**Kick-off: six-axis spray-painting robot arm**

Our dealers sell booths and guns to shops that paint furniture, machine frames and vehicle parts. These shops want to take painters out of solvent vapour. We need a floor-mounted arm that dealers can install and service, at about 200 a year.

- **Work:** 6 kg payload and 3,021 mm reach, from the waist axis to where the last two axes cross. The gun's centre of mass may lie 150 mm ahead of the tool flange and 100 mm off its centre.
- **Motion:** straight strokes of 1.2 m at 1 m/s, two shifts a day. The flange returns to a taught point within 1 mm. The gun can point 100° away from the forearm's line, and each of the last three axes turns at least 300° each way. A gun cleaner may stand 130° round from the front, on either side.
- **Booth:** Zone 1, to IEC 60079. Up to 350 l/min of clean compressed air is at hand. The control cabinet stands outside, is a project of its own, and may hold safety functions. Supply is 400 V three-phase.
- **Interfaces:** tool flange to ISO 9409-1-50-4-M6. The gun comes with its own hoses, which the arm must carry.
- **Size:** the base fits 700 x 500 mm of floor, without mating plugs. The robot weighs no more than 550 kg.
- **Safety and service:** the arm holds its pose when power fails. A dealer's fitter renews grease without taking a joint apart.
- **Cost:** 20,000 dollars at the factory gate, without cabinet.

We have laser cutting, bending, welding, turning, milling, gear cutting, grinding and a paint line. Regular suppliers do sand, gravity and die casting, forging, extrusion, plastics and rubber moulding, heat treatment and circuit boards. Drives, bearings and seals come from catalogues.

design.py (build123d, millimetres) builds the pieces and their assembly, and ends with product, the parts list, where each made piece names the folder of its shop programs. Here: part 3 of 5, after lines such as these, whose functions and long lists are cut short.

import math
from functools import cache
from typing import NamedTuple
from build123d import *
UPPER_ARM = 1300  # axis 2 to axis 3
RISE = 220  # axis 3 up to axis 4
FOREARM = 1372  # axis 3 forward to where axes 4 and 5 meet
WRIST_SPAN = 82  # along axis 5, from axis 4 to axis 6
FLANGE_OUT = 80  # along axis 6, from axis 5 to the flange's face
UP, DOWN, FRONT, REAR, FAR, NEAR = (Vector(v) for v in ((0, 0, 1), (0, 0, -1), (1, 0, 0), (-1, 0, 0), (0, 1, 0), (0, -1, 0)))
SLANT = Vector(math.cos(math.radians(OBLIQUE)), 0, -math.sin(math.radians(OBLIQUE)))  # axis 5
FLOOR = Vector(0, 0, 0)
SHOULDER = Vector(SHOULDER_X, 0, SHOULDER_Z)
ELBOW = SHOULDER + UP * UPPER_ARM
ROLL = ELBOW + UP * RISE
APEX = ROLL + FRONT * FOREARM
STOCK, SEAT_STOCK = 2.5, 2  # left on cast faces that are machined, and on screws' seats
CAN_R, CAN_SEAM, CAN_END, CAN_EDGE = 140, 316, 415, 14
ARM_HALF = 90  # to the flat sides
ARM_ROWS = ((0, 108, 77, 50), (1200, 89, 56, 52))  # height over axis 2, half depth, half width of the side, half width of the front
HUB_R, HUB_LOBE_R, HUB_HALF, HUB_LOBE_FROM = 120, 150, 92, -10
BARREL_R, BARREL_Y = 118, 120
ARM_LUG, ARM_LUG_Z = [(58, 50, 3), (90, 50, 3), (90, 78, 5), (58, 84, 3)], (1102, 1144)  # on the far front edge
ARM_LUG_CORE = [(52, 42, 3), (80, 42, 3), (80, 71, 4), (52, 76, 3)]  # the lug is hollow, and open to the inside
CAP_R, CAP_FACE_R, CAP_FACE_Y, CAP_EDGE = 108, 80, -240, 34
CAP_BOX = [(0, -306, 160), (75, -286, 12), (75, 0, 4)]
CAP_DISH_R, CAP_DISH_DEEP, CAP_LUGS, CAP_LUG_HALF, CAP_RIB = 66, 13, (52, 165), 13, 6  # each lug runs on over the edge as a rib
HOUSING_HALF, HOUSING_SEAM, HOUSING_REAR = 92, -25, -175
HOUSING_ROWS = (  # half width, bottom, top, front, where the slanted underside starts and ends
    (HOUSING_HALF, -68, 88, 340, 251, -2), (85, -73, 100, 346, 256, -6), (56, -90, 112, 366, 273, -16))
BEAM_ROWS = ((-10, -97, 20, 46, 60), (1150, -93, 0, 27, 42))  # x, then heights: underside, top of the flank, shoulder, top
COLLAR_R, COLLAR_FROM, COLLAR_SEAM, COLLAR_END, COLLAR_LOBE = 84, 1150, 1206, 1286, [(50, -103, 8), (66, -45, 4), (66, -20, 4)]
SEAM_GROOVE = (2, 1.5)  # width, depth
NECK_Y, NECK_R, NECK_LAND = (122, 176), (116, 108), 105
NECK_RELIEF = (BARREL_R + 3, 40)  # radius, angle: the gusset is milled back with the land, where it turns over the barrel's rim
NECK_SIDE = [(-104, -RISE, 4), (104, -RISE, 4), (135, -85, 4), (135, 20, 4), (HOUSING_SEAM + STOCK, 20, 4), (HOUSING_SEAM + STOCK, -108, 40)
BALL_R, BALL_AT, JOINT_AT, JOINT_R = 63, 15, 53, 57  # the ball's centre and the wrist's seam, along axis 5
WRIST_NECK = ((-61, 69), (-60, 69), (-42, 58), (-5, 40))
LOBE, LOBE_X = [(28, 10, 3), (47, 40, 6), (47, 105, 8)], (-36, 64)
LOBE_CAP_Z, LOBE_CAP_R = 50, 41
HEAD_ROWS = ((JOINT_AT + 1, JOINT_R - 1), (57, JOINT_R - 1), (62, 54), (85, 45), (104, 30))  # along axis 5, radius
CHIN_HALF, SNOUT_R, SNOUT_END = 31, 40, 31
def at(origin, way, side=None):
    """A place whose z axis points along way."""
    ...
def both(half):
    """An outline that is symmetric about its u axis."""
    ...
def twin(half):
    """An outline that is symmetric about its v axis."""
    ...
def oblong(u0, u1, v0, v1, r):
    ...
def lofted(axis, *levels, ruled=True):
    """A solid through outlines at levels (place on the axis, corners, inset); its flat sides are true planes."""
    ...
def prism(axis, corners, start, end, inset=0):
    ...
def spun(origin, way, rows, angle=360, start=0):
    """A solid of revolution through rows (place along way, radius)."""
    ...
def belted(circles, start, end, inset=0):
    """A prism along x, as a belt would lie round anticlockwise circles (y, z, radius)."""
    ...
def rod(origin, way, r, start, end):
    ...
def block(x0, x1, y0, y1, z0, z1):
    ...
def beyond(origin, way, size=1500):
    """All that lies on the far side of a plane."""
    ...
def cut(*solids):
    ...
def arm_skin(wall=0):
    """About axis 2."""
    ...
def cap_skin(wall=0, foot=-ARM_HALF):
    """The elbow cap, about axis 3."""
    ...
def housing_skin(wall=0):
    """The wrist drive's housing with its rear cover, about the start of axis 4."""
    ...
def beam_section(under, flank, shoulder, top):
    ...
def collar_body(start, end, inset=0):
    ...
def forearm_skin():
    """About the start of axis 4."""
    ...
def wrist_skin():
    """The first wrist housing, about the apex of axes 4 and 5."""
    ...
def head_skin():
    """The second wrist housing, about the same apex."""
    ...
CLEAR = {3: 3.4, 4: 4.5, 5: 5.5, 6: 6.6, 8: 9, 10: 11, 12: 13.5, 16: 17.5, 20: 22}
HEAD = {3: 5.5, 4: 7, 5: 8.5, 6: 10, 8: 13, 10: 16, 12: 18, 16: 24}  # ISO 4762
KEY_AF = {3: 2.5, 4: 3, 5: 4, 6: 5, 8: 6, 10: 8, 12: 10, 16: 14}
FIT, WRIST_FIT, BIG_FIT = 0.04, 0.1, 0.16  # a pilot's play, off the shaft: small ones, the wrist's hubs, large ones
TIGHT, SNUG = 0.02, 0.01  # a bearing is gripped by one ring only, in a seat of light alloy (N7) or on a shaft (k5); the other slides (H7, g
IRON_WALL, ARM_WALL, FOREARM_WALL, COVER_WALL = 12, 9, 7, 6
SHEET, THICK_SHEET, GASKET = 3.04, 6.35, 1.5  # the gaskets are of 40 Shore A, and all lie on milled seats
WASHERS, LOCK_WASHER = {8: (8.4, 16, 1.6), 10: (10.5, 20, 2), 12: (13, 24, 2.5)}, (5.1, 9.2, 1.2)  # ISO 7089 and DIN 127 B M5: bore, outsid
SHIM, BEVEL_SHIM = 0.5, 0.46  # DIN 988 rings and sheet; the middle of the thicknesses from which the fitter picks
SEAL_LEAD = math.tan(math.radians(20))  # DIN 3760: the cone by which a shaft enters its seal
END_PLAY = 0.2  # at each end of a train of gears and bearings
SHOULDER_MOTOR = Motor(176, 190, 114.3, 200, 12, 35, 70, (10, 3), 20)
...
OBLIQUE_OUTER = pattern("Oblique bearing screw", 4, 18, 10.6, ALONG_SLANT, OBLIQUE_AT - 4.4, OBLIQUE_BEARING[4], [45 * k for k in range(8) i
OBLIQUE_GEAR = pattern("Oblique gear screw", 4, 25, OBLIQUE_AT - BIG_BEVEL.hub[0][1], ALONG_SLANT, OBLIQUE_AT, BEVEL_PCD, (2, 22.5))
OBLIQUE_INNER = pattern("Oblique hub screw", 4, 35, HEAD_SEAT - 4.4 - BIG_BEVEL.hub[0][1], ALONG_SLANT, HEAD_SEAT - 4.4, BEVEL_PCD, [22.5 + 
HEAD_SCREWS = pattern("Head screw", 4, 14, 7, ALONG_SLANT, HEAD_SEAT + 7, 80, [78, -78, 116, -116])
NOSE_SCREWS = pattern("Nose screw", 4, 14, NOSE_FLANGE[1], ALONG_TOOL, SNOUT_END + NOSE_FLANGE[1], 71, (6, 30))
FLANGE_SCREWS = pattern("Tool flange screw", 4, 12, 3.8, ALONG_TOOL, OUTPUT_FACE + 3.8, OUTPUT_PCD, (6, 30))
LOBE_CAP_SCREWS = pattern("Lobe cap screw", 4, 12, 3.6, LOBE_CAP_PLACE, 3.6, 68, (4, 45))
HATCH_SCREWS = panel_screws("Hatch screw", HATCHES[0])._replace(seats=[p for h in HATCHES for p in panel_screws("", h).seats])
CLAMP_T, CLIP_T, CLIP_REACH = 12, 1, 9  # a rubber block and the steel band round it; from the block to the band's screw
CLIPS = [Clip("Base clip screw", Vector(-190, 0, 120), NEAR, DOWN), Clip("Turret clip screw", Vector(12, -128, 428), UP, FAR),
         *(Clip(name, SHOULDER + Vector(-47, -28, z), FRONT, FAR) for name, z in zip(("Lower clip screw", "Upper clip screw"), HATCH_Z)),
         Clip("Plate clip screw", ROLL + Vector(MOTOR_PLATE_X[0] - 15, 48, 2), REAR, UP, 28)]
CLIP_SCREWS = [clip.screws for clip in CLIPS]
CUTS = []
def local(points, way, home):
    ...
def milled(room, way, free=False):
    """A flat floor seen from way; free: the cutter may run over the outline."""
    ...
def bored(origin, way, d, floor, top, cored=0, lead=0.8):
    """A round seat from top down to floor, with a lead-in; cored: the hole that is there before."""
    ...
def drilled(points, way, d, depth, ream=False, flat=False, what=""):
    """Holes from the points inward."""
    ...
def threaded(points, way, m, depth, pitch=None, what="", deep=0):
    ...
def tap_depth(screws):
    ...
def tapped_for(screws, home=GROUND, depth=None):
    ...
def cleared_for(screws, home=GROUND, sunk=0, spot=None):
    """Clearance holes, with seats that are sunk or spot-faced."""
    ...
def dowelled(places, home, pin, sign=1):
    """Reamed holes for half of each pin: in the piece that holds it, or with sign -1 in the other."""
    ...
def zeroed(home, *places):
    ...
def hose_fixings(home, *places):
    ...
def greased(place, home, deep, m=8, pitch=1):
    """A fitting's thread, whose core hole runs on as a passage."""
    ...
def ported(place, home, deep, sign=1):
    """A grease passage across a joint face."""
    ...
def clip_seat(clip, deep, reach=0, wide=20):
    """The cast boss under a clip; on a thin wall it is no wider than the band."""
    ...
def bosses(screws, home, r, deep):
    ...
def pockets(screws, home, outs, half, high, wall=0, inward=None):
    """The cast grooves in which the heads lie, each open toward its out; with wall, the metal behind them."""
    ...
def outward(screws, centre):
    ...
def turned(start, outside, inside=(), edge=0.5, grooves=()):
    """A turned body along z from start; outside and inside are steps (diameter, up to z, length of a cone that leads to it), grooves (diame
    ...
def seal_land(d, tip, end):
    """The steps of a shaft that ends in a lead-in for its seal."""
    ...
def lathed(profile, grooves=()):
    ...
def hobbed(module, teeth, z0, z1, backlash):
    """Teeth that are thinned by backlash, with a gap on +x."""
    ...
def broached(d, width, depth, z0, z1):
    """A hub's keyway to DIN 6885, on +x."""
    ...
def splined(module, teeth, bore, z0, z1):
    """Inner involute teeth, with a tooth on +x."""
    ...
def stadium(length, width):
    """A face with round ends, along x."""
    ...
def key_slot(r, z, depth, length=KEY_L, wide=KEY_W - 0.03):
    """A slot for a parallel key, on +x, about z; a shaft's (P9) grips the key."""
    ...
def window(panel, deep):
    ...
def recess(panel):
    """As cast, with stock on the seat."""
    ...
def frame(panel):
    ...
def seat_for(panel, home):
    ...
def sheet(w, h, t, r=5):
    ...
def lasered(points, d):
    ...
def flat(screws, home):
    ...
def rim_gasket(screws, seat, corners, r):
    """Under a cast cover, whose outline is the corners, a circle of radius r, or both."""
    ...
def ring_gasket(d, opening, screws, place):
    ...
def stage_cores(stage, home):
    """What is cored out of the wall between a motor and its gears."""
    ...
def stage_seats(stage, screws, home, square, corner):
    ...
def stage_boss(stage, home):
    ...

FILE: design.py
def can_cap_skin(wall=0, foot=CAN_CAP_FOOT - STOCK):
    return spun(FLOOR, FAR, [(foot, CAN_R - 0.5 - wall), (CAN_END - CAN_EDGE - 0.4 * wall, CAN_R - 2.5 - wall), (CAN_END - wall, CAN_R - 2.5 - CAN_EDGE - 0.4 * wall)])


@cache
def can_cap_casting():
    grooves = lambda wall: pockets(CAN_CAP_SCREWS, ON_SHOULDER, outward(CAN_CAP_SCREWS, SHOULDER), 14, 90, wall, 7.5)
    with BuildPart() as cap:
        add(can_cap_skin())
        cut(can_cap_skin(COVER_WALL, CAN_SEAM - 5).cut(*grooves(5)), *grooves(0))
    return cap.part


def make_can_cap():
    with BuildPart() as cap:
        add(can_cap_casting())
        milled(rod(FLOOR, FAR, CAN_R + 1, CAN_CAP_FOOT - STOCK - 0.5, CAN_CAP_FOOT), NEAR, free=True)
        cleared_for(CAN_CAP_SCREWS, ON_SHOULDER, sunk=SEAT_STOCK)
    return cap.part


def make_can_gasket():
    return rim_gasket(CAN_CAP_SCREWS, CAN_CAP_SEAT, [], CAN_R - 0.5)


def make_cable_disc():
    """Along z outward from the arm's middle plane; it closes the hub and carries the harness through the near cheek."""
    end = 28 - DISC_BEARING_Y
    with BuildPart() as disc:
        turned(HUB_HALF - 5, [(DISC_PILOT - BIG_FIT, HUB_HALF), (DISC_D, HUB_HALF + DISC_SCREWS.grip), (87, -DISC_BEARING_Y), *seal_land(80 + SNUG, 75.5, end)], [(TUBE_BORES[1], end)], 0.8)
        cleared_for(DISC_SCREWS, OUT_FROM_SHOULDER)
    return disc.part


def make_bearing_plate():
    z = -DISC_BEARING_Y
    with BuildPart() as plate:
        turned(z - DISC_FLOAT, [(116, -PLATE_Y - 6), (PLATE_PILOT - PLATE_PLAY, -PLATE_Y), (PLATE_D, PLATE_SCREWS.grip - PLATE_Y), (116, z + 24)], [(100, z + 10 + DISC_FLOAT), (93, z + 13), (100, z + 24)], 0.8)
        cleared_for(PLATE_SCREWS, OUT_FROM_SHOULDER)
    return plate.part


# ---------------------------------------------------------------- upper arm
@cache
def arm_casting():
    top, wall, seat = UP * UPPER_ARM, ARM_WALL, CROOK.seat.Y
    case_y, pilot = ELBOW_OUT - ELBOW_REDUCER.rows[2][1], ELBOW_REDUCER.rows[3][0]
    pinion, inner = top + DOWN * STAGE_CENTRES, SHOULDER_SEATS.seats[0].Y - SEAT_STOCK
    with BuildPart() as room:
        add(arm_skin(wall))
        add([rod(top, FAR, CAP_R - wall, -100, -70), prism("y", twin(CAP_BOX), -100, -70, wall).moved(Pos(top))])
        add(prism("z", ARM_LUG_CORE, ARM_LUG_Z[0] + wall, ARM_LUG_Z[1] - wall))
        cut(rod(FLOOR, FAR, HUB_R - 3, inner, 100), spun(FLOOR, FAR, [(-100, HUB_R - 5), (-78, HUB_R - 5), (-72, HUB_R - 14)]))
        cut(rod(top, FAR, BARREL_R + 5, seat - STOCK, 130), block(-100, 100, seat - STOCK, seat + STAGE_WALL, UPPER_ARM - 166, UPPER_ARM), rod(pinion, FAR, CROOK.pinion_room + 10, seat, seat + 72))
        cut(*bosses(CAP_SCREWS, ON_SHOULDER, 11.5, 24))
        ribs = [block(-ARM_ROWS[0][1], -BUFFER_RIB[1], -ARM_HALF, ARM_HALF, BUFFER_AT + z - BUFFER_RIB[0] / 2, BUFFER_AT + z + BUFFER_RIB[0] / 2) for z in BUFFER_RIBS]
        studs = [spun(p, FAR, [(-18, 8), (0, 10)]) for place in HOSE_FIXINGS[:2] for p in spots(place, HOSE_HOLES)]
        cut(*ribs, *[solid.moved(ON_SHOULDER.inverse()) for solid in (*map(frame, HATCHES), *studs, *(clip_seat(clip, 26, wide=CLAMP_T) for clip in CLIPS[2:4]))])
    with BuildPart() as arm:
        add(arm_skin())
        add([rod(FLOOR, FAR, DISC_D / 2 + 2, -HUB_HALF - STOCK, -80), prism("z", ARM_LUG, *ARM_LUG_Z)])
        cut(room.part)
        cut(rod(FLOOR, FAR, DISC_PILOT / 2 - STOCK, -100, -60), rod(FLOOR, FAR, SHOULDER_REDUCER.carrier / 2 - STOCK, SHOULDER_OUT + STOCK, 100))
        gears = spun(top, FAR, [(seat + STAGE_WALL, BARREL_R - wall - 1), (case_y - 34, BARREL_R - wall - 1), (case_y - 24, pilot / 2 - STOCK), (case_y + STOCK, pilot / 2 - STOCK), (case_y + STOCK, ELBOW_RECESS / 2 - STOCK), (130, ELBOW_RECESS / 2 - STOCK)])
        cut((gears + rod(pinion, FAR, CROOK.pinion_room, seat + STAGE_WALL, seat + 62)) - stage_boss(CROOK, ON_SHOULDER))
        cut(*stage_cores(CROOK, ON_SHOULDER))
        cut(*[solid.moved(ON_SHOULDER.inverse()) for h in HATCHES for solid in (recess(h), window(h, 14))])
    return arm.part


ARM_CLIP_HOLES = [screws.seats[0] + REAR * screws.grip - SHOULDER for screws in CLIP_SCREWS[2:4]]


def make_upper_arm():
    top, case_y = UP * UPPER_ARM, ELBOW_OUT - ELBOW_REDUCER.rows[2][1]
    with BuildPart() as arm:
        add(arm_casting())
        bored(FLOOR, FAR, SHOULDER_REDUCER.carrier, SHOULDER_OUT, HUB_HALF, cored=0, lead=1)
        milled(rod(FLOOR, FAR, DISC_D / 2 + 3, -HUB_HALF - STOCK - 0.5, -HUB_HALF), NEAR, free=True)
        bored(FLOOR, NEAR, DISC_PILOT, 71, HUB_HALF, cored=DISC_PILOT - 2 * STOCK)
        cleared_for(SHOULDER_SEATS, ON_SHOULDER, sunk=SEAT_STOCK, spot=WASHERS[12][1] + 1)
        tapped_for(DISC_SCREWS, ON_SHOULDER)
        milled(rod(top, FAR, BARREL_R + 1, BARREL_Y, BARREL_Y + STOCK + 0.5), FAR, free=True)
        bored(top, FAR, ELBOW_RECESS, case_y, BARREL_Y, cored=181, lead=0)
        bored(top, FAR, ELBOW_REDUCER.rows[3][0], case_y - 27, case_y, cored=181, lead=1)
        tapped_for(ELBOW_CASE, ON_SHOULDER)
        milled(rod(top, FAR, CAP_R + 2, -ARM_HALF - STOCK - 0.5, -ARM_HALF) + prism("y", twin(CAP_BOX), -ARM_HALF - STOCK - 0.5, -ARM_HALF, -1).moved(Pos(top)), NEAR, free=True)
        stage_seats(CROOK, ELBOW_MOTOR_SCREWS, ON_SHOULDER, ELBOW_MOTOR.square + 6, 12)
        greased(GREASE_OUT["Upper arm"][0], ON_SHOULDER, 15)
        tapped_for(CAP_SCREWS, ON_SHOULDER)
        threaded(ARM_CLIP_HOLES, FRONT, 5, tap_depth(CLIP_SCREWS[2]), what="clip screw", deep=32)  # right through, to hold it by while the hatches' seats are milled
        for hatch in HATCHES:
            seat_for(hatch, ON_SHOULDER)
        tapped_for(HATCH_SCREWS, ON_SHOULDER, 14)
        dowelled(REDUCER_DOWELS["Upper arm"], ON_SHOULDER, REDUCER_PIN_SEAT)
        zeroed(ON_SHOULDER, ZERO_PLACES[2][1], ZERO_PLACES[3][0])
        hose_fixings(ON_SHOULDER, *HOSE_FIXINGS[:2])
    return arm.part


def cap_outs():
    return outward(CAP_SCREWS, ELBOW)[:4] + [Vector(p.X - ELBOW.X, 0, -40 * (p.Z < ELBOW.Z - 200)) for p in CAP_SCREWS.seats[4:]]


def cap_dish():
    depth, r = CAP_DISH_DEEP, CAP_DISH_R
    dish = spun(FLOOR, FAR, [(CAP_FACE_Y - 1, r + 1), (CAP_FACE_Y + 0.45 * depth, 0.88 * r), (CAP_FACE_Y + 0.8 * depth, 0.62 * r), (CAP_FACE_Y + depth, 0.25 * r)])
    lug = oblong(0.68 * r, r + 10, -CAP_LUG_HALF, CAP_LUG_HALF, 4)
    return dish.cut(*[lofted("y", (CAP_FACE_Y - 2, lug, 1), (CAP_FACE_Y + depth, lug)).rotate(Axis.Y, -a) for a in CAP_LUGS])


@cache
def cap_casting():
    grooves = lambda wall: pockets(CAP_SCREWS, ON_ELBOW, cap_outs(), 10, 150, wall, 7.5)
    with BuildPart() as room:
        add(cap_skin(COVER_WALL, 5 - ARM_HALF))
        cut(spun(FLOOR, FAR, [(CAP_FACE_Y, CAP_DISH_R + 12), (CAP_FACE_Y + 13, CAP_DISH_R - 4), (CAP_FACE_Y + CAP_DISH_DEEP + COVER_WALL, 25)]), *grooves(5))
    with BuildPart() as cap:
        add(cap_skin(0, CAP_FOOT + STOCK))
        cut(room.part)
        cut(cap_dish(), *grooves(0))
    return cap.part


def make_elbow_cap():
    with BuildPart() as cap:
        add(cap_casting())
        milled(prism("y", oblong(-CAP_R - 1, CAP_R + 1, CAP_BOX[0][1], CAP_R + 1, 60), CAP_FOOT, CAP_FOOT + STOCK + 0.5), FAR, free=True)
        cleared_for(CAP_SCREWS, ON_ELBOW, sunk=SEAT_STOCK)
    return cap.part


def make_elbow_gasket():
    return rim_gasket(CAP_SCREWS, CAP_SEAT, twin(CAP_BOX), CAP_R)


# ---------------------------------------------------------------- forearm
NECK_WAY = [(130, -RISE, 3), (167, -RISE, 3), (167, -88, 50), (82, 14, 3), (58, 14, 3), (58, -24, 3), (130, -96, 20)]  # the cables' way up the neck, in (y, z)
HOUSING_RIM = twin([(half, z, 5) for (half, z, *_) in HOUSING_ROWS[::-1]] + [(half, z, 5) for (half, _, z, *_) in HOUSING_ROWS])


@cache
def forearm_casting():
    wall, hub, floor = FOREARM_WALL, DOWN * RISE, ELBOW_SEATS.seats[0].Y + SEAT_STOCK
    with BuildPart() as room:
        add(housing_skin(wall))
        cut(block(CASE_FLANGE - STOCK, CASE_RING, -200, 200, -200, 200), *bosses(REAR_COVER_SCREWS, ON_ROLL, 10, 22))
        add(belted(CASE_PLAN, CASE_RECESS, CASE_RING + 1, -CASE_GAP))
        add(lofted("x", *[(x, beam_section(*heights), wall - 0.5) for x, *heights in BEAM_ROWS]) & block(200, 1200, -200, 200, -200, 200))
        add(spun(FLOOR, FRONT, [(COLLAR_FROM - 22, 32), (COLLAR_FROM + 2, COLLAR_R - 12), (COLLAR_SEAM - 28, COLLAR_R - 10), (COLLAR_SEAM - 18, 60), (COLLAR_SEAM + 5, 60)]))
        add(prism("x", oblong(-32, 32, -82, -40, 10), COLLAR_FROM - 12, COLLAR_SEAM + 5))
        add(spun(hub, FAR, [(110, 42), (floor, 42), (floor, NECK_R[1] - 8), (NECK_Y[1] - 16, NECK_R[1] - 8), (NECK_Y[1] - 10, HUB_OPENING / 2), (190, HUB_OPENING / 2)]).cut(*bosses(HUB_COVER_SCREWS, ON_ROLL, 8, 40)))
        add(prism("x", NECK_WAY, -4, 48) - rod(hub, FAR, 88, 100, floor))
        add((prism("x", NECK_WAY, 40, 140) & prism("y", NECK_SIDE, HOUSING_HALF + 1, 190, 10)) - rod(hub, FAR, NECK_R[0], 100, 190))
    with BuildPart() as forearm:
        add(forearm_skin())
        cut(block(-300, HOUSING_SEAM - STOCK, -100, 100, -95, 200))
        cut(room.part)
    return forearm.part

def make_forearm():
    hub, land, (relief, angle) = DOWN * RISE, (NECK_Y[0] - 2 * STOCK, NECK_Y[0]), NECK_RELIEF
    with BuildPart() as forearm:
        add(forearm_casting())
        milled(rod(hub, FAR, NECK_LAND + 1, *land) + spun(hub, FAR, [(y, relief) for y in land], angle, -angle), NEAR)
        bored(hub, NEAR, ELBOW_REDUCER.carrier, -ELBOW_OUT, -NECK_Y[0], cored=84)
        milled(rod(hub, FAR, NECK_R[1] + 2, NECK_Y[1], NECK_Y[1] + STOCK + 0.5), FAR, free=True)
        cleared_for(ELBOW_SEATS, ON_ROLL, sunk=SEAT_STOCK, spot=WASHERS[10][1] + 1)
        tapped_for(HUB_COVER_SCREWS, ON_ROLL, 12)
        milled(prism("x", HOUSING_RIM, HOUSING_SEAM - STOCK - 0.5, HOUSING_SEAM, -2), REAR)
        milled(prism("x", twin(MOTOR_PLATE), CASE_FLANGE - STOCK - 0.5, CASE_FLANGE, -1.5), REAR)
        for place, (y, z) in zip((GREASE_IN["Forearm"], *GREASE_OUT["Forearm"]), GEAR_PORTS):
            greased(place, ON_ROLL, round((place.position - ROLL - Vector(CASE_DUCT_X, y, z)).length) + 2)
            ported(at(Vector(CASE_FLANGE, y, z), REAR), GROUND, CASE_DUCT_X - CASE_FLANGE)
        greased(GREASE_IN["Forearm hub"], ON_ROLL, round((GREASE_IN["Forearm hub"].position - ELBOW_PORT.position).length))
        ported(ELBOW_PORT, ON_ROLL, ELBOW_DUCT)
        drilled([p - ROLL for p in CASE_DOWELS], REAR, CASE_PIN[0], 9, ream=True)
        for screws in (REAR_COVER_SCREWS, MOTOR_PLATE_SCREWS):
            tapped_for(screws, ON_ROLL)
        milled(collar_body(COLLAR_SEAM, COLLAR_SEAM + STOCK + 0.5, -1), FRONT, free=True)
        drilled([p - ROLL for p in COLLAR_DOWELS], FRONT, 6, 11, ream=True)
        tapped_for(COLLAR_SCREWS, ON_ROLL)
        tapped_for(COLLAR_LOW_SCREWS, ON_ROLL)
        dowelled(REDUCER_DOWELS["Forearm"], ON_ROLL, REDUCER_PIN_SEAT)
        zeroed(ON_ROLL, ZERO_PLACES[3][1])
        hose_fixings(ON_ROLL, HOSE_FIXINGS[2])
    return forearm.part


def make_hub_cover():
    with BuildPart() as cover:
        sheet(HUB_COVER_D, None, SHEET)
        lasered(flat(HUB_COVER_SCREWS, HUB_COVER_PLACE), CLEAR[5])
    return cover.part


def make_hub_gasket():
    return ring_gasket(HUB_COVER_D, HUB_OPENING, HUB_COVER_SCREWS, HUB_COVER_PLACE)


def motor_cover_skin(wall=0, foot=MOTOR_COVER_FOOT + STOCK):
    return lofted("x", (HOUSING_REAR + wall, HOUSING_RIM, 7 + 0.4 * wall), (HOUSING_REAR + 6 + 0.5 * wall, HOUSING_RIM, 2.6 + wall), (foot, HOUSING_RIM, wall))


@cache
def motor_cover_casting():
    grooves = lambda wall: pockets(REAR_COVER_SCREWS, ON_ROLL, [Vector(0, p.Y) for p in REAR_COVER_SCREWS.seats], 9.5, 145, wall, 7.5)
    with BuildPart() as cover:
        add(motor_cover_skin())
        cut(motor_cover_skin(COVER_WALL - 1, HOUSING_SEAM + 5).cut(*grooves(4.5)), *grooves(0))
    return cover.part


def make_motor_cover():
    with BuildPart() as cover:
        add(motor_cover_casting())
        milled(prism("x", HOUSING_RIM, MOTOR_COVER_FOOT, MOTOR_COVER_FOOT + STOCK + 0.5, -1), FRONT, free=True)
        cleared_for(REAR_COVER_SCREWS, ON_ROLL, sunk=SEAT_STOCK)
    return cover.part


def make_motor_gasket():
    return rim_gasket(REAR_COVER_SCREWS, MOTOR_COVER_SEAT, HOUSING_RIM, 0)


def make_motor_plate():
    x0, x1 = MOTOR_PLATE_X
    with BuildPart() as plate:
        add(prism("x", twin(MOTOR_PLATE), x0, x1))
        bored(FLOOR, FRONT, 32, x1 - 7 - 2 * END_PLAY, x1, lead=0.5)
        bored(FLOOR, FRONT, 28, x1 - 8, x1 - 7 - 2 * END_PLAY, lead=0)
        for k, (y, z) in WRIST_SPOTS.items():
            bored(Vector(0, y, z), FRONT, GEARBOX_PILOT if k in GEARED else WRIST_MOTOR.pilot, x0 - 0.5, x1, lead=0.5)
        cleared_for(GEARBOX_SCREWS, ON_ROLL, sunk=x1 - x0 - GEARBOX_SCREWS.grip, spot=9.5)
        drilled([p - ROLL + FRONT * (x1 - x0) for p in MOTOR_PLATE_SCREWS.seats], FRONT, CLEAR[5], x1 - x0 + 0.5)
        drilled([Vector(x1, p.Y, p.Z - ROLL.Z) for p in CASE_DOWELS], FRONT, CASE_PIN[0], x1 - x0 + 0.5, ream=True)
        for screws in (CLIP_SCREWS[4], WRIST_MOTOR_SCREWS._replace(seats=WRIST_MOTOR_SCREWS.seats[-4:])):
            tapped_for(screws, ON_ROLL, 12)
    return plate.part


CASE_SEAL_X = CASE_END - CASE_SEAL[2] - 1


@cache
def case_casting():
    """About the start of axis 4: a flange, a body round the gears, and a snout over the outer coupling's mouth."""
    face, shoulder = MOTOR_PLATE_X[1] - STOCK, FRONT_BEARING_X[4] + 11
    with BuildPart() as case:
        add(prism("x", twin(MOTOR_PLATE), face, CASE_FLANGE + STOCK))
        add([belted(CASE_PLAN, CASE_FLANGE, CASE_BODY), rod(FLOOR, FRONT, CASE_SNOUT_R, CASE_FLOOR, CASE_END + STOCK)])
        cut(prism("x", twin(GEAR_ROOM), face, CASE_RECESS), rod(Vector(0, *WRIST_SPOTS[6]), FRONT, WRIST_MOTOR.pilot / 2 + 2.5, face, CASE_RECESS))
        cut(belted(CASE_PLAN, face, CASE_FLOOR, CASE_WALL))
        cut(spun(FLOOR, FRONT, [(face, CASE_BORE / 2), (shoulder, CASE_BORE / 2), (shoulder, CASE_SEAL[1] / 2 - STOCK), (CASE_END + STOCK, CASE_SEAL[1] / 2 - STOCK)]))
    return case.part


def make_gear_case():
    face, front, (_, outside, wide) = MOTOR_PLATE_X[1], FRONT_BEARING_X[4], PINION_BEARING
    on_face = lambda points: [Vector(face, p.Y, p.Z - ROLL.Z) for p in points]
    with BuildPart() as case:
        add(case_casting())
        milled(prism("x", twin(MOTOR_PLATE), face - STOCK - 0.5, face, -1), REAR, free=True)
        bored(FLOOR, REAR, 72, -CASE_FLOOR - 10, -CASE_FLOOR, cored=CASE_BORE, lead=0.5)
        bored(FLOOR, REAR, 69, 1 - front, -CASE_FLOOR - 10, cored=CASE_BORE, lead=0)
        bored(FLOOR, REAR, 65, -front - 7, 1 - front, cored=CASE_BORE, lead=0.5)
        for k in GEARED:
            centre = Vector(CASE_FLOOR, *WRIST_SPOTS[k])
            bored(centre, REAR, outside - TIGHT, -wide, 0, lead=0.5)
            bored(centre, REAR, outside - 4, -wide - 1, -wide, lead=0)
        drilled(on_face(MOTOR_PLATE_SCREWS.seats), REAR, CLEAR[5], CASE_FLANGE - face + STOCK + 0.5)
        drilled(on_face(CASE_DOWELS), REAR, CASE_PIN[0], CASE_FLANGE - face + STOCK + 0.5, ream=True)
        milled(prism("x", twin(MOTOR_PLATE), CASE_FLANGE, CASE_FLANGE + STOCK + 0.5, -16) - belted(CASE_PLAN, CASE_RECESS, CASE_FLOOR, -0.5), FRONT)
        milled(rod(FLOOR, FRONT, CASE_SNOUT_R + 1, CASE_END, CASE_END + STOCK + 0.5), FRONT, free=True)
        bored(FLOOR, FRONT, CASE_SEAL[1], CASE_SEAL_X, CASE_END, cored=CASE_SEAL[1] - 2 * STOCK)
        for y, z in GEAR_PORTS:
            ported(at(Vector(CASE_FLANGE, y, z), FRONT), GROUND, CASE_FLANGE - CASE_RECESS + 1)
    return case.part


PINION_TEETH = {k: (x - 0.5 - MOTOR_PLATE_X[0], x + WRIST_FACE + 0.5 - MOTOR_PLATE_X[0]) for k, x in GEAR_X.items()}


def drive_pinion(k):
    """Along z from the motor plate's rear face. Those on gearboxes reach on to a bearing in the gear case, and are relieved beyond the gearbox's shaft."""
    (z0, z1), seat, (journal, _, wide), teeth = PINION_TEETH[k], CASE_FLOOR - MOTOR_PLATE_X[0], PINION_BEARING, WRIST_TEETH[k][0]
    start, keyed = GEARBOX_SHAFT[0] + 1.5, GEARBOX_SHAFT[1] + 1
    quill, bore = ([(journal + 2, seat - END_PLAY), (journal - SNUG, seat + wide)], [(14, keyed), (19, seat + wide)]) if k in GEARED else ([], [(14, z1)])
    with BuildPart() as pinion:
        turned(start, [(2 * WRIST_SET_AT.Y, z0), (WRIST_MODULE * (teeth + 2), z1), *quill], bore, 0.4)
        threaded([WRIST_SET_AT], FAR, 4, 8)
        broached(14, 5, 2.3, start, bore[0][1])
        hobbed(WRIST_MODULE, teeth, z0, z1, SPUR_PLAY / 2)
    return pinion.part


def make_outer_pinion():
    return drive_pinion(4)


def make_middle_pinion():
    return drive_pinion(5)


def make_wrist_pinion():
    return drive_pinion(6)


def tube_gear(k, start, before, after, inside=()):
    """Along z from the start of axis 4: the gear of wrist axis k, with its two journals and the splined end that drives its tube."""
    x, first, teeth, splines = GEAR_X[k], SPLINE_X[k], WRIST_TEETH[k][1], SPLINE_TEETH[k]
    neck = (SPLINE_MODULE * (splines - 3), first - SPLINE_NECK, first)
    with BuildPart() as gear:
        turned(start, [*before, (WRIST_MODULE * (teeth + 2), x + WRIST_FACE), *after, (SPLINE_MODULE * (splines + 2), first + SPLINE_L)], inside, grooves=[neck])
        hobbed(WRIST_MODULE, teeth, x, x + WRIST_FACE, SPUR_PLAY / 2)
        hobbed(SPLINE_MODULE, splines, first, first + SPLINE_L, SPLINE_PLAY)
    return gear.part


def make_outer_gear():
    own, inner = FRONT_BEARING_X[4], FRONT_BEARING_X[5]
    return tube_gear(4, GEAR_X[4], [], [(60, CASE_FLOOR), (55 + SNUG, CASE_FLOOR + 10), (54, own), (50 + SNUG, own + 7.5)],
                     [(52, GEAR_X[4] + 9), (48, inner - 3), (47, inner + 7), (41, SPLINE_X[4] + SPLINE_L)])


def make_middle_gear():
    own, inner = FRONT_BEARING_X[5], FRONT_BEARING_X[6]
    return tube_gear(5, GEAR_X[5], [], [(44, GEAR_X[4]), (40 + SNUG, GEAR_X[4] + 9), (38.5, own), (35 + SNUG, own + 9)], [(27, inner - 3), (26, inner + 5), (23, SPLINE_X[5] + SPLINE_L)])


def make_inner_gear():
    own = FRONT_BEARING_X[6]
    return tube_gear(6, MOTOR_PLATE_X[1] - 6.5, [(20 + SNUG, MOTOR_PLATE_X[1]), (23, GEAR_X[6])], [(19.5, own), (17 + SNUG, own + 7)])


def spline_bore(k):
    return SPLINE_MODULE * (SPLINE_TEETH[k] - 1.25)


def coupling(k, outside, inside):
    """Pressed on the rear end of its tube, or into the inner one's, and welded, where it is left soft; it slides on the gear's spline as the forearm grows with the heat."""
    mouth, (_, splined_to) = COUPLINGS[k][0], inside[0]
    with BuildPart() as sleeve:
        turned(mouth, outside, inside, 0.6)
        splined(SPLINE_MODULE, SPLINE_TEETH[k], spline_bore(k), mouth, splined_to)
    return sleeve.part


def socket_for(k):
    return [(spline_bore(k), TUBE_X[k][0]), (TUBE_SEAT[k], TUBE_X[k][0] + TUBE_LAP)]


def make_outer_coupling():
    """The gear case's seal runs on it."""
    (mouth, d), tube, cone = COUPLINGS[4], TUBE_X[4][0], 5
    return coupling(4, [(round(d - 2 * cone * SEAL_LEAD, 1), mouth), (d, CASE_END + 3, cone), (d - 1.5, tube + TUBE_LAP)], socket_for(4))


def make_middle_coupling():
    return coupling(5, [(COUPLINGS[5][1], TUBE_X[5][0] + TUBE_LAP)], socket_for(5))


def make_inner_coupling():
    tube = TUBE_X[6][0]
    return coupling(6, [(COUPLINGS[6][1], tube - 4), (TUBE_D[6], tube), (TUBE_SEAT[6] + TIGHT, tube + TUBE_LAP)], [(spline_bore(6), tube - 4), (20, tube + TUBE_LAP)])


def tube_bore(k):
    return TUBE_D[k] - 2 * TUBE_WALL[k]


def make_outer_tube():
    (rear, front), seat = TUBE_X[4], TUBE_SEAT[4] + TIGHT
    with BuildPart() as tube:
        turned(rear, [(seat, rear + TUBE_LAP + 1), (TUBE_D[4], front - TUBE_LAP - 2.5), (seat, front)], [(tube_bore(4), front)], 0.3)
    return tube.part


def make_middle_tube():
    """Its front end is keyed and slit, and a collar clamps it on the bevel sleeve."""
    (rear, front), r, reach = TUBE_X[5], TUBE_D[5] / 2, KEY_AT + KEY_L / 2 + 0.25
    with BuildPart() as tube:
        turned(rear, [(TUBE_SEAT[5] + TIGHT, rear + TUBE_LAP + 1), (TUBE_D[5], front)], [(tube_bore(5), front - SPIGOT_L[5] - 2.5), (SLEEVE_SPIGOT, front)], 0.3)
        milled(key_slot(r, front, TUBE_WALL[5] + 1, 2 * reach, KEY_W), FRONT)
        milled(key_slot(r, front, TUBE_WALL[5] + 1, 2 * reach, TUBE_SLIT).rotate(Axis.Z, 180), REAR)
    return tube.part


def make_inner_tube():
    """It turns at up to 3,900 rpm, and would whirl at 4,700. Its front end is a light press fit on the bevel shaft, and pinned."""
    rear, front = TUBE_X[6]
    with BuildPart() as tube:
        turned(rear, [(TUBE_D[6], front)], [(TUBE_SEAT[6], rear + TUBE_LAP + 1), (tube_bore(6), front - SPIGOT_L[6] - 2.5), (TUBE_SEAT[6], front)], 0.3)
        pinned(FOREARM - TUBE_PIN_AT, TUBE_D[6] / 2)
    return tube.part


# ---------------------------------------------------------------- wrist
def collar_skin():
    wide, deep = SEAM_GROOVE
    return collar_body(COLLAR_SEAM - STOCK, COLLAR_SEAM + wide, deep) + collar_body(COLLAR_SEAM + wide, COLLAR_END + STOCK)


@cache
def collar_casting():
    outs = outward(COLLAR_SCREWS, ROLL)
    with BuildPart() as collar:
        add(collar_skin())
        cut(rod(FLOOR, FRONT, 60, COLLAR_SEAM - 5, COLLAR_END + 5), prism("x", oblong(-32, 32, -79, -40, 10), COLLAR_SEAM - 5, COLLAR_END - 28))
        cut(*pockets(COLLAR_SCREWS, ON_ROLL, outs, 10, 60, 0, 6), *pockets(COLLAR_LOW_SCREWS, ON_ROLL, outward(COLLAR_LOW_SCREWS, ROLL), 9, 80, 0, 6))
    return collar.part


def make_collar():
    (hole, slot), (length, wide, deep) = (p - ROLL for p in COLLAR_DOWELS), COLLAR_SLOT
    with BuildPart() as collar:
        add(collar_casting())
        milled(collar_body(COLLAR_SEAM - STOCK - 0.5, COLLAR_SEAM, -1), REAR, free=True)
        drilled([hole], REAR, wide, deep, ream=True)
        milled(Solid.extrude(stadium(length, wide), DOWN * deep).moved(at(slot, REAR, FAR)), REAR)
        milled(collar_body(COLLAR_END, COLLAR_END + STOCK + 0.5, -1), FRONT, free=True)
        bored(FLOOR, FRONT, RING_SPIGOT, COLLAR_END - 24, COLLAR_END, cored=120)
        cleared_for(COLLAR_SCREWS, ON_ROLL, sunk=SEAT_STOCK)
        cleared_for(COLLAR_LOW_SCREWS, ON_ROLL, sunk=SEAT_STOCK)
        tapped_for(RING_SCREWS, ON_ROLL)
        hose_fixings(ON_ROLL, HOSE_FIXINGS[3])
    return collar.part


def make_collar_ring():
    """Along z behind the apex, as the roll hub, sleeve and shaft: it holds the roll bearing and its seal."""
    face, end = FOREARM - COLLAR_END, ROLL_BEARING_AT + ROLL_BEARING[2]
    with BuildPart() as ring_:
        turned(RING_FRONT, [(2 * COLLAR_R - 2, face), (RING_SPIGOT - BIG_FIT, end)], [(ROLL_FLANGE + 2, RING_FRONT + 3), (100, RING_FRONT + 14), (95, ROLL_BEARING_AT), (ROLL_BEARING[1], end)], 0.8)
        cleared_for(RING_SCREWS, BEHIND_APEX, sunk=face - RING_FRONT - RING_SCREWS.grip)
        tapped_for(ROLL_OUTER, BEHIND_APEX)
        zeroed(BEHIND_APEX, ZERO_PLACES[4][0])
    return ring_.part


SLEEVE_BEARINGS, SHAFT_BEARINGS, NEEDLE_W, STUB_AT = (58, 100), (23, 100), 16, ROLL_BEARING_AT + ROLL_BEARING[2]
SLEEVE_END, FRONT_KEY = TUBE_FRONT[5] + SPIGOT_L[5], TUBE_FRONT[5] + KEY_AT


def make_roll_hub():
    (a, b), flange = SLEEVE_BEARINGS, WRIST_FACE_X + 8
    with BuildPart() as hub:
        turned(WRIST_FACE_X, [(ROLL_FLANGE - WRIST_FIT, flange), (80, ROLL_BEARING_AT), (ROLL_BEARING[0], b + 7)], [(55, a + 10), (50, a + 12), (43, b), (47, b + 7)])
        cleared_for(WRIST_SCREWS, BEHIND_APEX, sunk=flange - WRIST_FACE_X - WRIST_SCREWS.grip)
        tapped_for(ROLL_INNER, BEHIND_APEX)
        dowelled([WRIST_DOWELS["Wrist housing"]], BEHIND_APEX, WRIST_PIN, -1)
    return hub.part


def make_roll_stub():
    """It clamps the roll bearing's inner ring, and takes the outer tube's flange."""
    with BuildPart() as stub:
        turned(STUB_AT - 1.5, [(ROLL_BEARING[0] - FIT, STUB_AT), (76, STUB_AT + 1), (STUB_D, STUB_END)], [(48, STUB_AT + 8), (STUB_RECESS, STUB_END)])
        cleared_for(ROLL_INNER._replace(grip=8), BEHIND_APEX)
        tapped_for(BELL_SCREWS, BEHIND_APEX, STUB_END - STUB_AT + 1)
    return stub.part


def make_outer_flange():
    """Pressed on the outer tube's front end and welded: a bell over the middle tube's collar."""
    tube = TUBE_FRONT[4]
    with BuildPart() as bell:
        turned(STUB_END - 3, [(STUB_RECESS - FIT, STUB_END), (STUB_D, STUB_END + BELL_FLANGE), (BELL_BORE + 6, tube), (60, tube + TUBE_LAP)], [(BELL_BORE, tube - 5), (50, tube), (TUBE_SEAT[4], tube + TUBE_LAP)])
        cleared_for(BELL_SCREWS, BEHIND_APEX)
    return bell.part


def make_bevel_sleeve():
    (a, b), (c, d), back, spigot = SLEEVE_BEARINGS, SHAFT_BEARINGS, BIG_BEVEL.hub[-1][1] + BEVEL_SHIM, SLEEVE_SPIGOT - FIT
    with BuildPart() as sleeve:
        turned(c - 1, [(BIG_BEVEL.bore - FIT, back), (54, back + SLEEVE_SCREWS.grip - BEVEL_SHIM), (37.4, a), (35 + SNUG, b + 12), (spigot, SLEEVE_END)], [(24, c + NEEDLE_W), (20, d), (24, d + 6), (SLEEVE_BORE, SLEEVE_END)], 0.4, [(33, b + 7, b + 8.6)])
        cleared_for(SLEEVE_SCREWS, BEHIND_APEX)
        milled(key_slot(spigot / 2, FRONT_KEY, KEY_SUNK), FRONT)
    return sleeve.part


def pinned(z, r):
    drilled([Vector(0, r, z)], FAR, 4, 2 * r + 0.5)


def make_bevel_shaft():
    seat, tube = SHAFT_BEARINGS[1] + 6 + SHIM, TUBE_FRONT[6]
    with BuildPart() as shaft:
        turned(SMALL_BEVEL.floor, [(SMALL_BEVEL.bore + SNUG, seat), (16, seat + 3), (22, tube - 3), (TUBE_D[6], tube), (TUBE_SEAT[6] + SNUG, tube + SPIGOT_L[6])], edge=0.4)
        pinned(BEVEL_PIN, SMALL_BEVEL.bore / 2)
        pinned(TUBE_PIN_AT, (TUBE_SEAT[6] + SNUG) / 2)
    return shaft.part


def make_idler_shaft():
    with BuildPart() as shaft:
        turned(SMALL_BEVEL.floor, [(SMALL_BEVEL.bore + SNUG, WRIST_SPAN - SMALL_BEVEL.floor)], edge=0.4)
        for z in (BEVEL_PIN, WRIST_SPAN - BEVEL_PIN):
            pinned(z, SMALL_BEVEL.bore / 2)
    return shaft.part


def bevel_gap(gear, count=6):
    """One flank of a tooth gap on the back cone, from root to tip, as (x, y, z); all its lines run to the apex."""
    cone, pressure, m = math.radians(BEVEL_CONE), math.radians(20), gear.module
    r = m * gear.teeth / 2
    virtual = r / math.cos(cone)
    involute = lambda v: math.tan(a := math.acos(min(virtual * math.cos(pressure) / v, 1))) - a
    points = []
    for k in range(count):
        high = m * (-1 + 1.9 * k / (count - 1))
        angle = ((math.pi * m + BEVEL_PLAY) / 4 / virtual + involute(virtual + high) - involute(virtual)) / math.cos(cone)
        radius = r + high * math.cos(cone)
        points.append(Vector(radius * math.cos(angle), radius * math.sin(angle), r / math.tan(cone) - high * math.sin(cone)))
    return points


def bevel_gear(gear):
    cone, m = math.radians(BEVEL_CONE), gear.module
    r, (hub, first), end = m * gear.teeth / 2, gear.hub[0], gear.hub[-1][1]
    back = lambda high: (r + high * math.cos(cone), r / math.tan(cone) - high * math.sin(cone))
    tip, heel, lip = back(0.75 * m), back(-1.7 * m), gear.recess / 2
    steps = [(d / 2, z) for (d, _), (_, z) in zip(gear.hub[1:], gear.hub)]
    lathed([(gear.bore / 2 + 0.4, gear.floor), (lip, gear.floor), (lip, tip[1] * lip / tip[0]), tip, heel, (hub / 2, heel[1]), (hub / 2, first), *steps, *([(steps[-1][0], end)] if steps else []), (gear.bore / 2 + 0.4, end), (gear.bore / 2, end - 0.4), (gear.bore / 2, gear.floor + 0.4)])
    flank = bevel_gap(gear)
    CUTS.append(dict(kind="bevel", gear=gear))
    sections = []
    for f in (0.88 * lip / r, 1.08):
        root = flank[0] * f
        left = [root + NEAR * ROOT_CORNER[0], root + (flank[1] - flank[0]).normalized() * ROOT_CORNER[1], *(p * f for p in flank[1:]), flank[-1] * f + DOWN]
        right = [Vector(p.X, -p.Y, p.Z) for p in left]
        straight = [*Wire.make_polygon([left[-2], left[-1], right[-1], right[-2]], False).edges(), *Wire.make_polygon([right[1], right[0], left[0], left[1]], False).edges()]
        sections.append(Wire([Edge.make_spline(left[1:-1]), *straight[:3], Edge.make_spline(right[-2:0:-1]), *straight[3:]]))
    gap = Solid.make_loft(sections, True)
    cut(*[gap.rotate(Axis.Z, 360 * k / gear.teeth) for k in range(gear.teeth)])


def make_large_bevel():
    with BuildPart() as gear:
        bevel_gear(BIG_BEVEL)
        tapped_for(SLEEVE_SCREWS, BEHIND_APEX, 11.5)
    return gear.part


def make_bevel_shim():
    """Behind a large bevel gear, to set its mesh."""
    with BuildPart() as shim:
        sheet(54, None, BEVEL_SHIM)
        lasered([(0, 0)], BIG_BEVEL.bore + 0.4)
        lasered(flat(SLEEVE_SCREWS, BEHIND_APEX), CLEAR[4])
    return shim.part


def make_small_bevel():
    with BuildPart() as gear:
        bevel_gear(SMALL_BEVEL)
        pinned(BEVEL_PIN, SMALL_BEVEL.hub[0][0] / 2)
    return gear.part

@cache
def wrist_casting():
    seat, ledge = OBLIQUE_AT - OBLIQUE_BEARING[2], JOINT_AT - OBLIQUE_SEAL[2]
    with BuildPart() as housing:
        add(wrist_skin())
        cut(beyond(SLANT * (JOINT_AT + STOCK), SLANT, 200))
        cut(spun(FLOOR, FRONT, [(-70, ROLL_FLANGE / 2 - STOCK), (-WRIST_FACE_X - STOCK, ROLL_FLANGE / 2 - STOCK), (-WRIST_FACE_X - STOCK, 38), (8, 38)]))
        cut(spun(FLOOR, SLANT, [(OBLIQUE_FLOOR, 37.5), (seat + STOCK, 37.5), (seat + STOCK, OBLIQUE_BEARING[1] / 2 - STOCK), (ledge + STOCK, OBLIQUE_BEARING[1] / 2 - STOCK), (ledge + STOCK, OBLIQUE_SEAL[1] / 2 - STOCK), (60, OBLIQUE_SEAL[1] / 2 - STOCK)]))
        cut(prism("x", twin([(20, 28, 5), (39, 46, 5), (39, 97, 5)]), LOBE_X[0] + 8, LOBE_X[1] - 14))
        cut(rod(UP * LOBE_CAP_Z, FRONT, 24, 30, 80))
    return housing.part


def make_wrist_housing():
    back, rim = WRIST_NECK[0]
    with BuildPart() as housing:
        add(wrist_casting())
        milled(rod(FLOOR, FRONT, rim + 1, back - STOCK - 0.5, back), REAR, free=True)
        bored(FLOOR, REAR, ROLL_FLANGE, WRIST_FACE_X, -back, cored=76, lead=0.5)
        tapped_for(WRIST_SCREWS, ON_APEX)
        milled(rod(FLOOR, SLANT, BALL_R + 5, JOINT_AT, JOINT_AT + STOCK + 0.5), SLANT, free=True)
        bored(FLOOR, SLANT, OBLIQUE_SEAL[1], JOINT_AT - OBLIQUE_SEAL[2], JOINT_AT, cored=90, lead=0.5)
        bored(FLOOR, SLANT, OBLIQUE_BEARING[1], OBLIQUE_AT - OBLIQUE_BEARING[2], JOINT_AT - OBLIQUE_SEAL[2], cored=75, lead=0.5)
        tapped_for(OBLIQUE_OUTER, ON_APEX)
        milled(prism("x", oblong(-56, 56, 4, 114, 9), LOBE_X[1], LOBE_X[1] + 8), FRONT)
        bored(UP * LOBE_CAP_Z, FRONT, LOBE_PILOT, LOBE_X[1] - 8, LOBE_X[1], cored=48, lead=0.5)
        tapped_for(LOBE_CAP_SCREWS, ON_APEX)
        dowelled([WRIST_DOWELS["Wrist housing"]], ON_APEX, WRIST_PIN)
        zeroed(ON_APEX, ZERO_PLACES[4][1], ZERO_PLACES[5][0])
    return housing.part


def make_lobe_cap():
    with BuildPart() as cap:
        turned(-7.5, [(LOBE_PILOT - FIT, 0), (2 * LOBE_CAP_R, 8), (40, 14)], edge=1, grooves=[(LOBE_PILOT - 3.2, -5.4, -2.6)])
        cleared_for(LOBE_CAP_SCREWS, LOBE_CAP_PLACE, sunk=8 - LOBE_CAP_SCREWS.grip)
    return cap.part


def make_oblique_hub():
    """Along z from the apex, on axis 5: it turns the head and holds the idler shaft."""
    near, far = SHAFT_BEARINGS[0], WRIST_SPAN - SHAFT_BEARINGS[0]
    with BuildPart() as hub:
        outside = [(OBLIQUE_BEARING[0] - 2, near - 1), (OBLIQUE_BEARING[0] - 0.01, OBLIQUE_AT, 2), (56, OBLIQUE_AT + 1), (HEAD_PILOT - 2, OBLIQUE_AT + 1), (HEAD_PILOT - WRIST_FIT, HEAD_SEAT, 2.5)]
        turned(near - 1, outside, [(24, near + NEEDLE_W), (20, far - NEEDLE_W), (24, HEAD_SEAT)], 0.4)
        cleared_for(OBLIQUE_INNER._replace(grip=HEAD_SEAT - 4.4 - OBLIQUE_AT), ALONG_SLANT, sunk=4.4)
        drilled(*local([p + SLANT * (HEAD_SEAT - OBLIQUE_AT) for p in OBLIQUE_GEAR.seats], SLANT, ALONG_SLANT), HEAD[4] + 0.2, HEAD_SEAT - OBLIQUE_AT + 0.5, what="screw head")
        tapped_for(HEAD_SCREWS, ALONG_SLANT, 9)
        dowelled([WRIST_DOWELS["Head housing"]], ALONG_SLANT, WRIST_PIN, -1)
    return hub.part


@cache
def head_casting():
    knee = SLANT * WRIST_SPAN
    with BuildPart() as head:
        add(head_skin())
        add([rod(place.position - APEX, way_of(place), 7, -12, 0) for place in GREASE_OUT["Head housing"]])
        cut(spun(FLOOR, SLANT, [(30, HEAD_PILOT / 2 - STOCK), (HEAD_SEAT - STOCK, HEAD_PILOT / 2 - STOCK), (HEAD_SEAT - STOCK, 29), (WRIST_SPAN - 4, 27), (WRIST_SPAN + 6, 16)]))
        cut(rod(knee, FRONT, NOSE_PILOT / 2 - STOCK, 2, 50))
        cut(*pockets(HEAD_SCREWS, ON_APEX, outward(HEAD_SCREWS, APEX), 5.5, 80, 0, 5))
    return head.part


def make_head_housing():
    knee = SLANT * WRIST_SPAN
    with BuildPart() as head:
        add(head_casting())
        milled(rod(FLOOR, SLANT, HEAD_ROWS[0][1] + 14, HEAD_ROWS[0][0] - STOCK - 0.5, HEAD_ROWS[0][0]), -SLANT, free=True)
        bored(FLOOR, -SLANT, HEAD_PILOT, -HEAD_SEAT, -HEAD_ROWS[0][0], cored=58, lead=0.5)
        cleared_for(HEAD_SCREWS, ON_APEX, sunk=SEAT_STOCK)
        milled(rod(knee, FRONT, SNOUT_R + 1, SNOUT_END, SNOUT_END + 11), FRONT)
        bored(knee, FRONT, NOSE_PILOT, SNOUT_END - 9, SNOUT_END, cored=NOSE_PILOT - 2 * STOCK, lead=0.5)
        tapped_for(NOSE_SCREWS, ON_APEX)
        dowelled([WRIST_DOWELS["Head housing"]], ON_APEX, WRIST_PIN)
        zeroed(ON_APEX, ZERO_PLACES[5][1], ZERO_PLACES[6][0])
        for place in GREASE_OUT["Head housing"]:
            greased(place, ON_APEX, 28)
    return head.part


def make_tool_flange():
    """Along z from where axes 5 and 6 meet; it is screwed to the reducer's output from within its recess."""
    recess_floor = FLANGE_OUT - 6
    with BuildPart() as flange:
        turned(OUTPUT_FACE - 3, [(OUTPUT_PILOT - FIT, OUTPUT_FACE), (TOOL_FACE, FLANGE_OUT)])
        bored(FLOOR, UP, TOOL_RECESS, recess_floor, FLANGE_OUT, lead=0.5)
        cleared_for(FLANGE_SCREWS, ALONG_TOOL, sunk=recess_floor - OUTPUT_FACE - FLANGE_SCREWS.grip)
        threaded(round_of(GROUND, FLANGE_OUT, TOOL_PCD, (4, 45)), UP, 6, 9)
        drilled(round_of(GROUND, FLANGE_OUT, TOOL_PCD, [180]), UP, 6, 8, ream=True)
        dowelled([WRIST_DOWELS["Tool flange"]], ALONG_TOOL, WRIST_PIN)
        zeroed(ALONG_TOOL, ZERO_PLACES[6][1])
    return flange.part


# ---------------------------------------------------------------- bought parts
def hexagon(flats, z0, z1):
    return Solid.extrude(Face(Wire.make_polygon(round_of(GROUND, z0, flats / math.cos(math.pi / 6), (6, 0)))), UP * (z1 - z0))


def post(d, z0, z1, edge=0):
    return spun(FLOOR, UP, [(z0, d / 2 - edge), (z0 + edge, d / 2), (z1 - edge, d / 2), (z1, d / 2 - edge)] if edge else [(z0, d / 2), (z1, d / 2)])


@cache
def make_screw(m, length, kind="ISO4762"):
    head = {"ISO4762": [(0, HEAD[m] / 2), (0.9 * m, HEAD[m] / 2), (m, HEAD[m] / 2 - 0.08 * m)], "ISO7380": [(0, 0.95 * m), (0.08 * m, 0.95 * m), (0.25 * m, 0.84 * m), (0.55 * m, 0.4 * m)], "ISO4026": []}[kind]
    rows = [(-length, 0.38 * m), (0.12 * m - length, m / 2), (0, m / 2), *head]
    with BuildPart() as screw:
        add(spun(FLOOR, UP, rows))
        cut(hexagon(KEY_AF[m] if kind == "ISO4762" else 0.6 * m if head else m / 2, rows[-1][0] - (0.38 if kind == "ISO7380" else 0.52) * m, 20))
    return screw.part


def fitted(screws):
    return [place * make_screw(screws.m, screws.length, screws.kind) for place in screws.places]


def eight_sided(square, across):
    """A square with its corners cut off."""
    h, c = square / 2, across / math.sqrt(2) - square / 2
    return both([(h, c, 2), (c, h, 2), (-c, h, 2), (-h, c, 2)])


PLUGS = {20: (16, 32), 15: (12, 26)}  # a motor plug's diameter: its thread and length
PLUG_THREAD_L = 8


def sockets(motor):
    """The mouths of a motor's power and encoder sockets; they point to its flange."""
    return [Vector((motor.square + motor.plug) / 2 + 3, s * (motor.plug / 2 + 1.5), -0.62 * motor.length) for s in (-1, 1)]


def make_motor(motor):
    """The case of a servo motor with brake and encoder, behind its flange's face."""
    flange, body, half = motor_flange(motor), 0.8 * motor.length, motor.plug / 2
    with BuildPart() as case:
        add(prism("z", eight_sided(motor.square, motor.pcd + HEAD[motor.m] + 4), -flange, 0))
        add(prism("z", eight_sided(motor.square, motor.pcd - HEAD[motor.m] - 2), -body, -flange))
        add([post(0.72 * motor.square, -motor.length, 4 - body, 3), post(motor.pilot - FIT, -1, 3, 0.5)])
        for p in sockets(motor):
            add([block(motor.square / 2 - 5, p.X + half, p.Y - half, p.Y + half, p.Z - 20, p.Z), rod(p, UP, PLUGS[motor.plug][0] / 2, 0, PLUG_THREAD_L)])
        cut(post(motor.shaft + 0.1, -20.1, 4))
        drilled(round_of(GROUND, 0, motor.pcd, (4, 45)), UP, CLEAR[motor.m], flange, flat=True)
    return case.part


def keyed_shaft(d, key, start, key_from, end):
    with BuildPart() as shaft:
        add(post(d, start, end, 0.5))
        add(Solid.extrude(stadium(end - 1 - key_from, key[0]), UP * (d / 2 + key[1])).moved(at(UP * (end - 1 + key_from) / 2, FRONT, UP)))
    return shaft.part


def make_motor_shaft(motor):
    return keyed_shaft(motor.shaft, motor.key, -20, 0.28 * motor.reach, motor.reach)


@cache
def make_plug(d):
    thread, length = PLUGS[d]
    with BuildPart() as plug:
        turned(0, [(d, 12), (d - 2, length - 5), (d - 5, length)])
        cut(post(thread, 0, PLUG_THREAD_L + 0.5))
    return plug.part


def plugged(motor, *places):
    return [place * Pos(p) * make_plug(motor.plug) for place in places for p in sockets(motor)]


def make_reducer_case(unit, home, through, hub, dowel, tapped=(), dog_dowels=(), ports=()):
    (first, *steps), (ring_d, _, ring_z) = unit.rows, unit.seal
    with BuildPart() as case:
        turned(first, [(d - BIG_FIT, z) for d, z in steps], [(unit.core + 0.2, steps[-1][1] - 4), (hub + 1, steps[-1][1])], 1, [(ring_d + 0.2, ring_z - 2, ring_z + 2)])
        for screws in through:
            drilled(*local(screws.seats, screws.way, home), CLEAR[screws.m], screws.grip, flat=True)
        for screws in tapped:
            tapped_for(screws, home)
        dowelled([dowel], home, REDUCER_PIN, -1)
        dowelled(dog_dowels, home, (DOG_PIN[0] + TIGHT, DOG_PIN[1]), -1)
        for port in ports:
            ported(port, home, 4.5)
    return case.part


INPUT_COLLAR = (60, 116, 125.8)


def make_reducer_carrier(unit, home, tapped, dowel, stage=None, port=None):
    top = unit.rows[-1][1] - 5
    with BuildPart() as carrier:
        turned(0, [(unit.carrier - BIG_FIT, unit.rows[0] - 1), (unit.core, top)], stage and [(unit.bore, 24), (unit.sleeve + 1, stage.span - STAGE_INPUT - 19), (stage.hub + 1, top)] or (), 1)
        if stage:
            ported(port, home, top, -1)
        else:
            cut(post(unit.sleeve + 1, 69, top), post(INPUT_COLLAR[0] + 1, INPUT_COLLAR[1] - 0.2, top))
        for screws in tapped:
            tapped_for(screws, home)
        dowelled([dowel], home, REDUCER_PIN, -1)
    return carrier.part


def make_hollow_input(stage, home, screws):
    face = stage.span - STAGE_INPUT
    with BuildPart() as sleeve:
        turned(25, [(stage.reducer.sleeve, face - 18), (stage.hub, face), (stage.bore - FIT, face + 4)], [(stage.reducer.bore, face + 4)])
        tapped_for(screws, home)
    return sleeve.part


def make_keyed_input(d, motor, z0, z1, floor):
    """A reducer's input, bored for its motor's shaft from floor to z1."""
    with BuildPart() as sleeve:
        add(post(d, *sorted((z0, z1)), 0.5))
        cut(post(motor.shaft, *sorted((floor, z1))), block(0, motor.shaft / 2 + motor.key[1] + 0.3, -motor.key[0] / 2, motor.key[0] / 2, *sorted((floor, z1))))
    return sleeve.part


def make_shoulder_input():
    with BuildPart() as sleeve:
        add(make_keyed_input(SHOULDER_REDUCER.sleeve, SHOULDER_MOTOR, 70, 134, 76))
        add(post(*INPUT_COLLAR) - post(SHOULDER_REDUCER.sleeve - 2, 0, 134))
    return sleeve.part


def make_gearbox_input():
    with BuildPart() as sleeve:
        add(make_keyed_input(24, WRIST_MOTOR, -25, 3.2 - GEARBOX_L, -43))
        cut(post(14.6, -31, -25))
    return sleeve.part


def make_gearbox_output():
    with BuildPart() as shaft:
        add([keyed_shaft(14, WRIST_MOTOR.key, -30, GEARBOX_SHAFT[0] + 4, GEARBOX_SHAFT[1]), post(24, -24.8, -20.2)])
    return shaft.part


def make_gearbox():
    motor = WRIST_MOTOR
    with BuildPart() as case:
        add([post(motor.square - 0.5, 10 - GEARBOX_L, 0, 0.5), post(GEARBOX_PILOT - FIT, -1, GEARBOX_SHAFT[0], 0.5)])
        add(prism("z", eight_sided(motor.square, motor.pcd + HEAD[motor.m] + 4), -GEARBOX_L, 14 - GEARBOX_L))
        cut(post(14.1, -30, 4), post(25, -GEARBOX_L, -20), post(motor.pilot, -GEARBOX_L, 3.5 - GEARBOX_L))
        for screws in GEARBOX_TAPS:
            tapped_for(screws, GEARBOX_PLACES[4])
    return case.part


GEARBOX_TAPS = [s._replace(seats=s.seats[:4]) for s in (GEARBOX_SCREWS, WRIST_MOTOR_SCREWS)]

WAVE_HUB, WAVE_GENERATOR = (18, SNOUT_END + 1), (30, 44)  # the input of the reducer of axis 6, in its case: diameter, up to


def make_tool_reducer_case():
    (flange, thick), end = NOSE_FLANGE, OUTPUT_FACE - 1
    with BuildPart() as case:
        turned(SHAFT_BEARINGS[0] + 0.5, [(NOSE_PILOT - FIT, SNOUT_END), (flange, SNOUT_END + thick), (NOSE_D, end)], [(WAVE_HUB[0] + 0.2, WAVE_HUB[1] - 0.2), (OUTPUT_D + 0.2, end)])
        drilled(*local(NOSE_SCREWS.seats, NOSE_SCREWS.way, ALONG_TOOL), CLEAR[4], thick, flat=True)
    return case.part


def make_tool_reducer_input():
    with BuildPart() as shaft:
        turned(SMALL_BEVEL.floor, [(SMALL_BEVEL.bore, SHAFT_BEARINGS[0]), WAVE_HUB, WAVE_GENERATOR], edge=0.4)
        pinned(BEVEL_PIN, SMALL_BEVEL.bore / 2)
    return shaft.part


def make_tool_reducer_output():
    with BuildPart() as output:
        add(post(OUTPUT_D, WAVE_GENERATOR[1] + 0.2, OUTPUT_FACE, 0.5))
        cut(post(OUTPUT_PILOT, OUTPUT_FACE - 4, OUTPUT_FACE))
        tapped_for(FLANGE_SCREWS, ALONG_TOOL)
        dowelled([WRIST_DOWELS["Tool flange"]], ALONG_TOOL, WRIST_PIN, -1)
    return output.part


def make_clamp_collar():
    outside, wide, r, seat = CLAMP_COLLAR
    with BuildPart() as collar:
        turned(0, [(outside, wide)], [(TUBE_D[5], wide)])
        cut(block(0, outside, -1, 1, 0, wide), *[rod(Vector(r, 0, wide / 2), FAR, d / 2, y, outside) for d, y in ((CLEAR[6], 0), (HEAD[6] + 0.5, seat))])
        tapped_for(CLAMP_SCREW, CLAMP_COLLAR_PLACE, 22)
    return collar.part


class Bearing(NamedTuple):
    """A rolling bearing, and for each copy its place, housing and shaft."""
    d: float
    outside: float
    wide: float
    grams: float
    seats: list
    pressed: str = "inner"  # the ring that is gripped
    kind: str = "ball bearing {}-2RS"


def along(place, z):
    return place * Pos(0, 0, z)
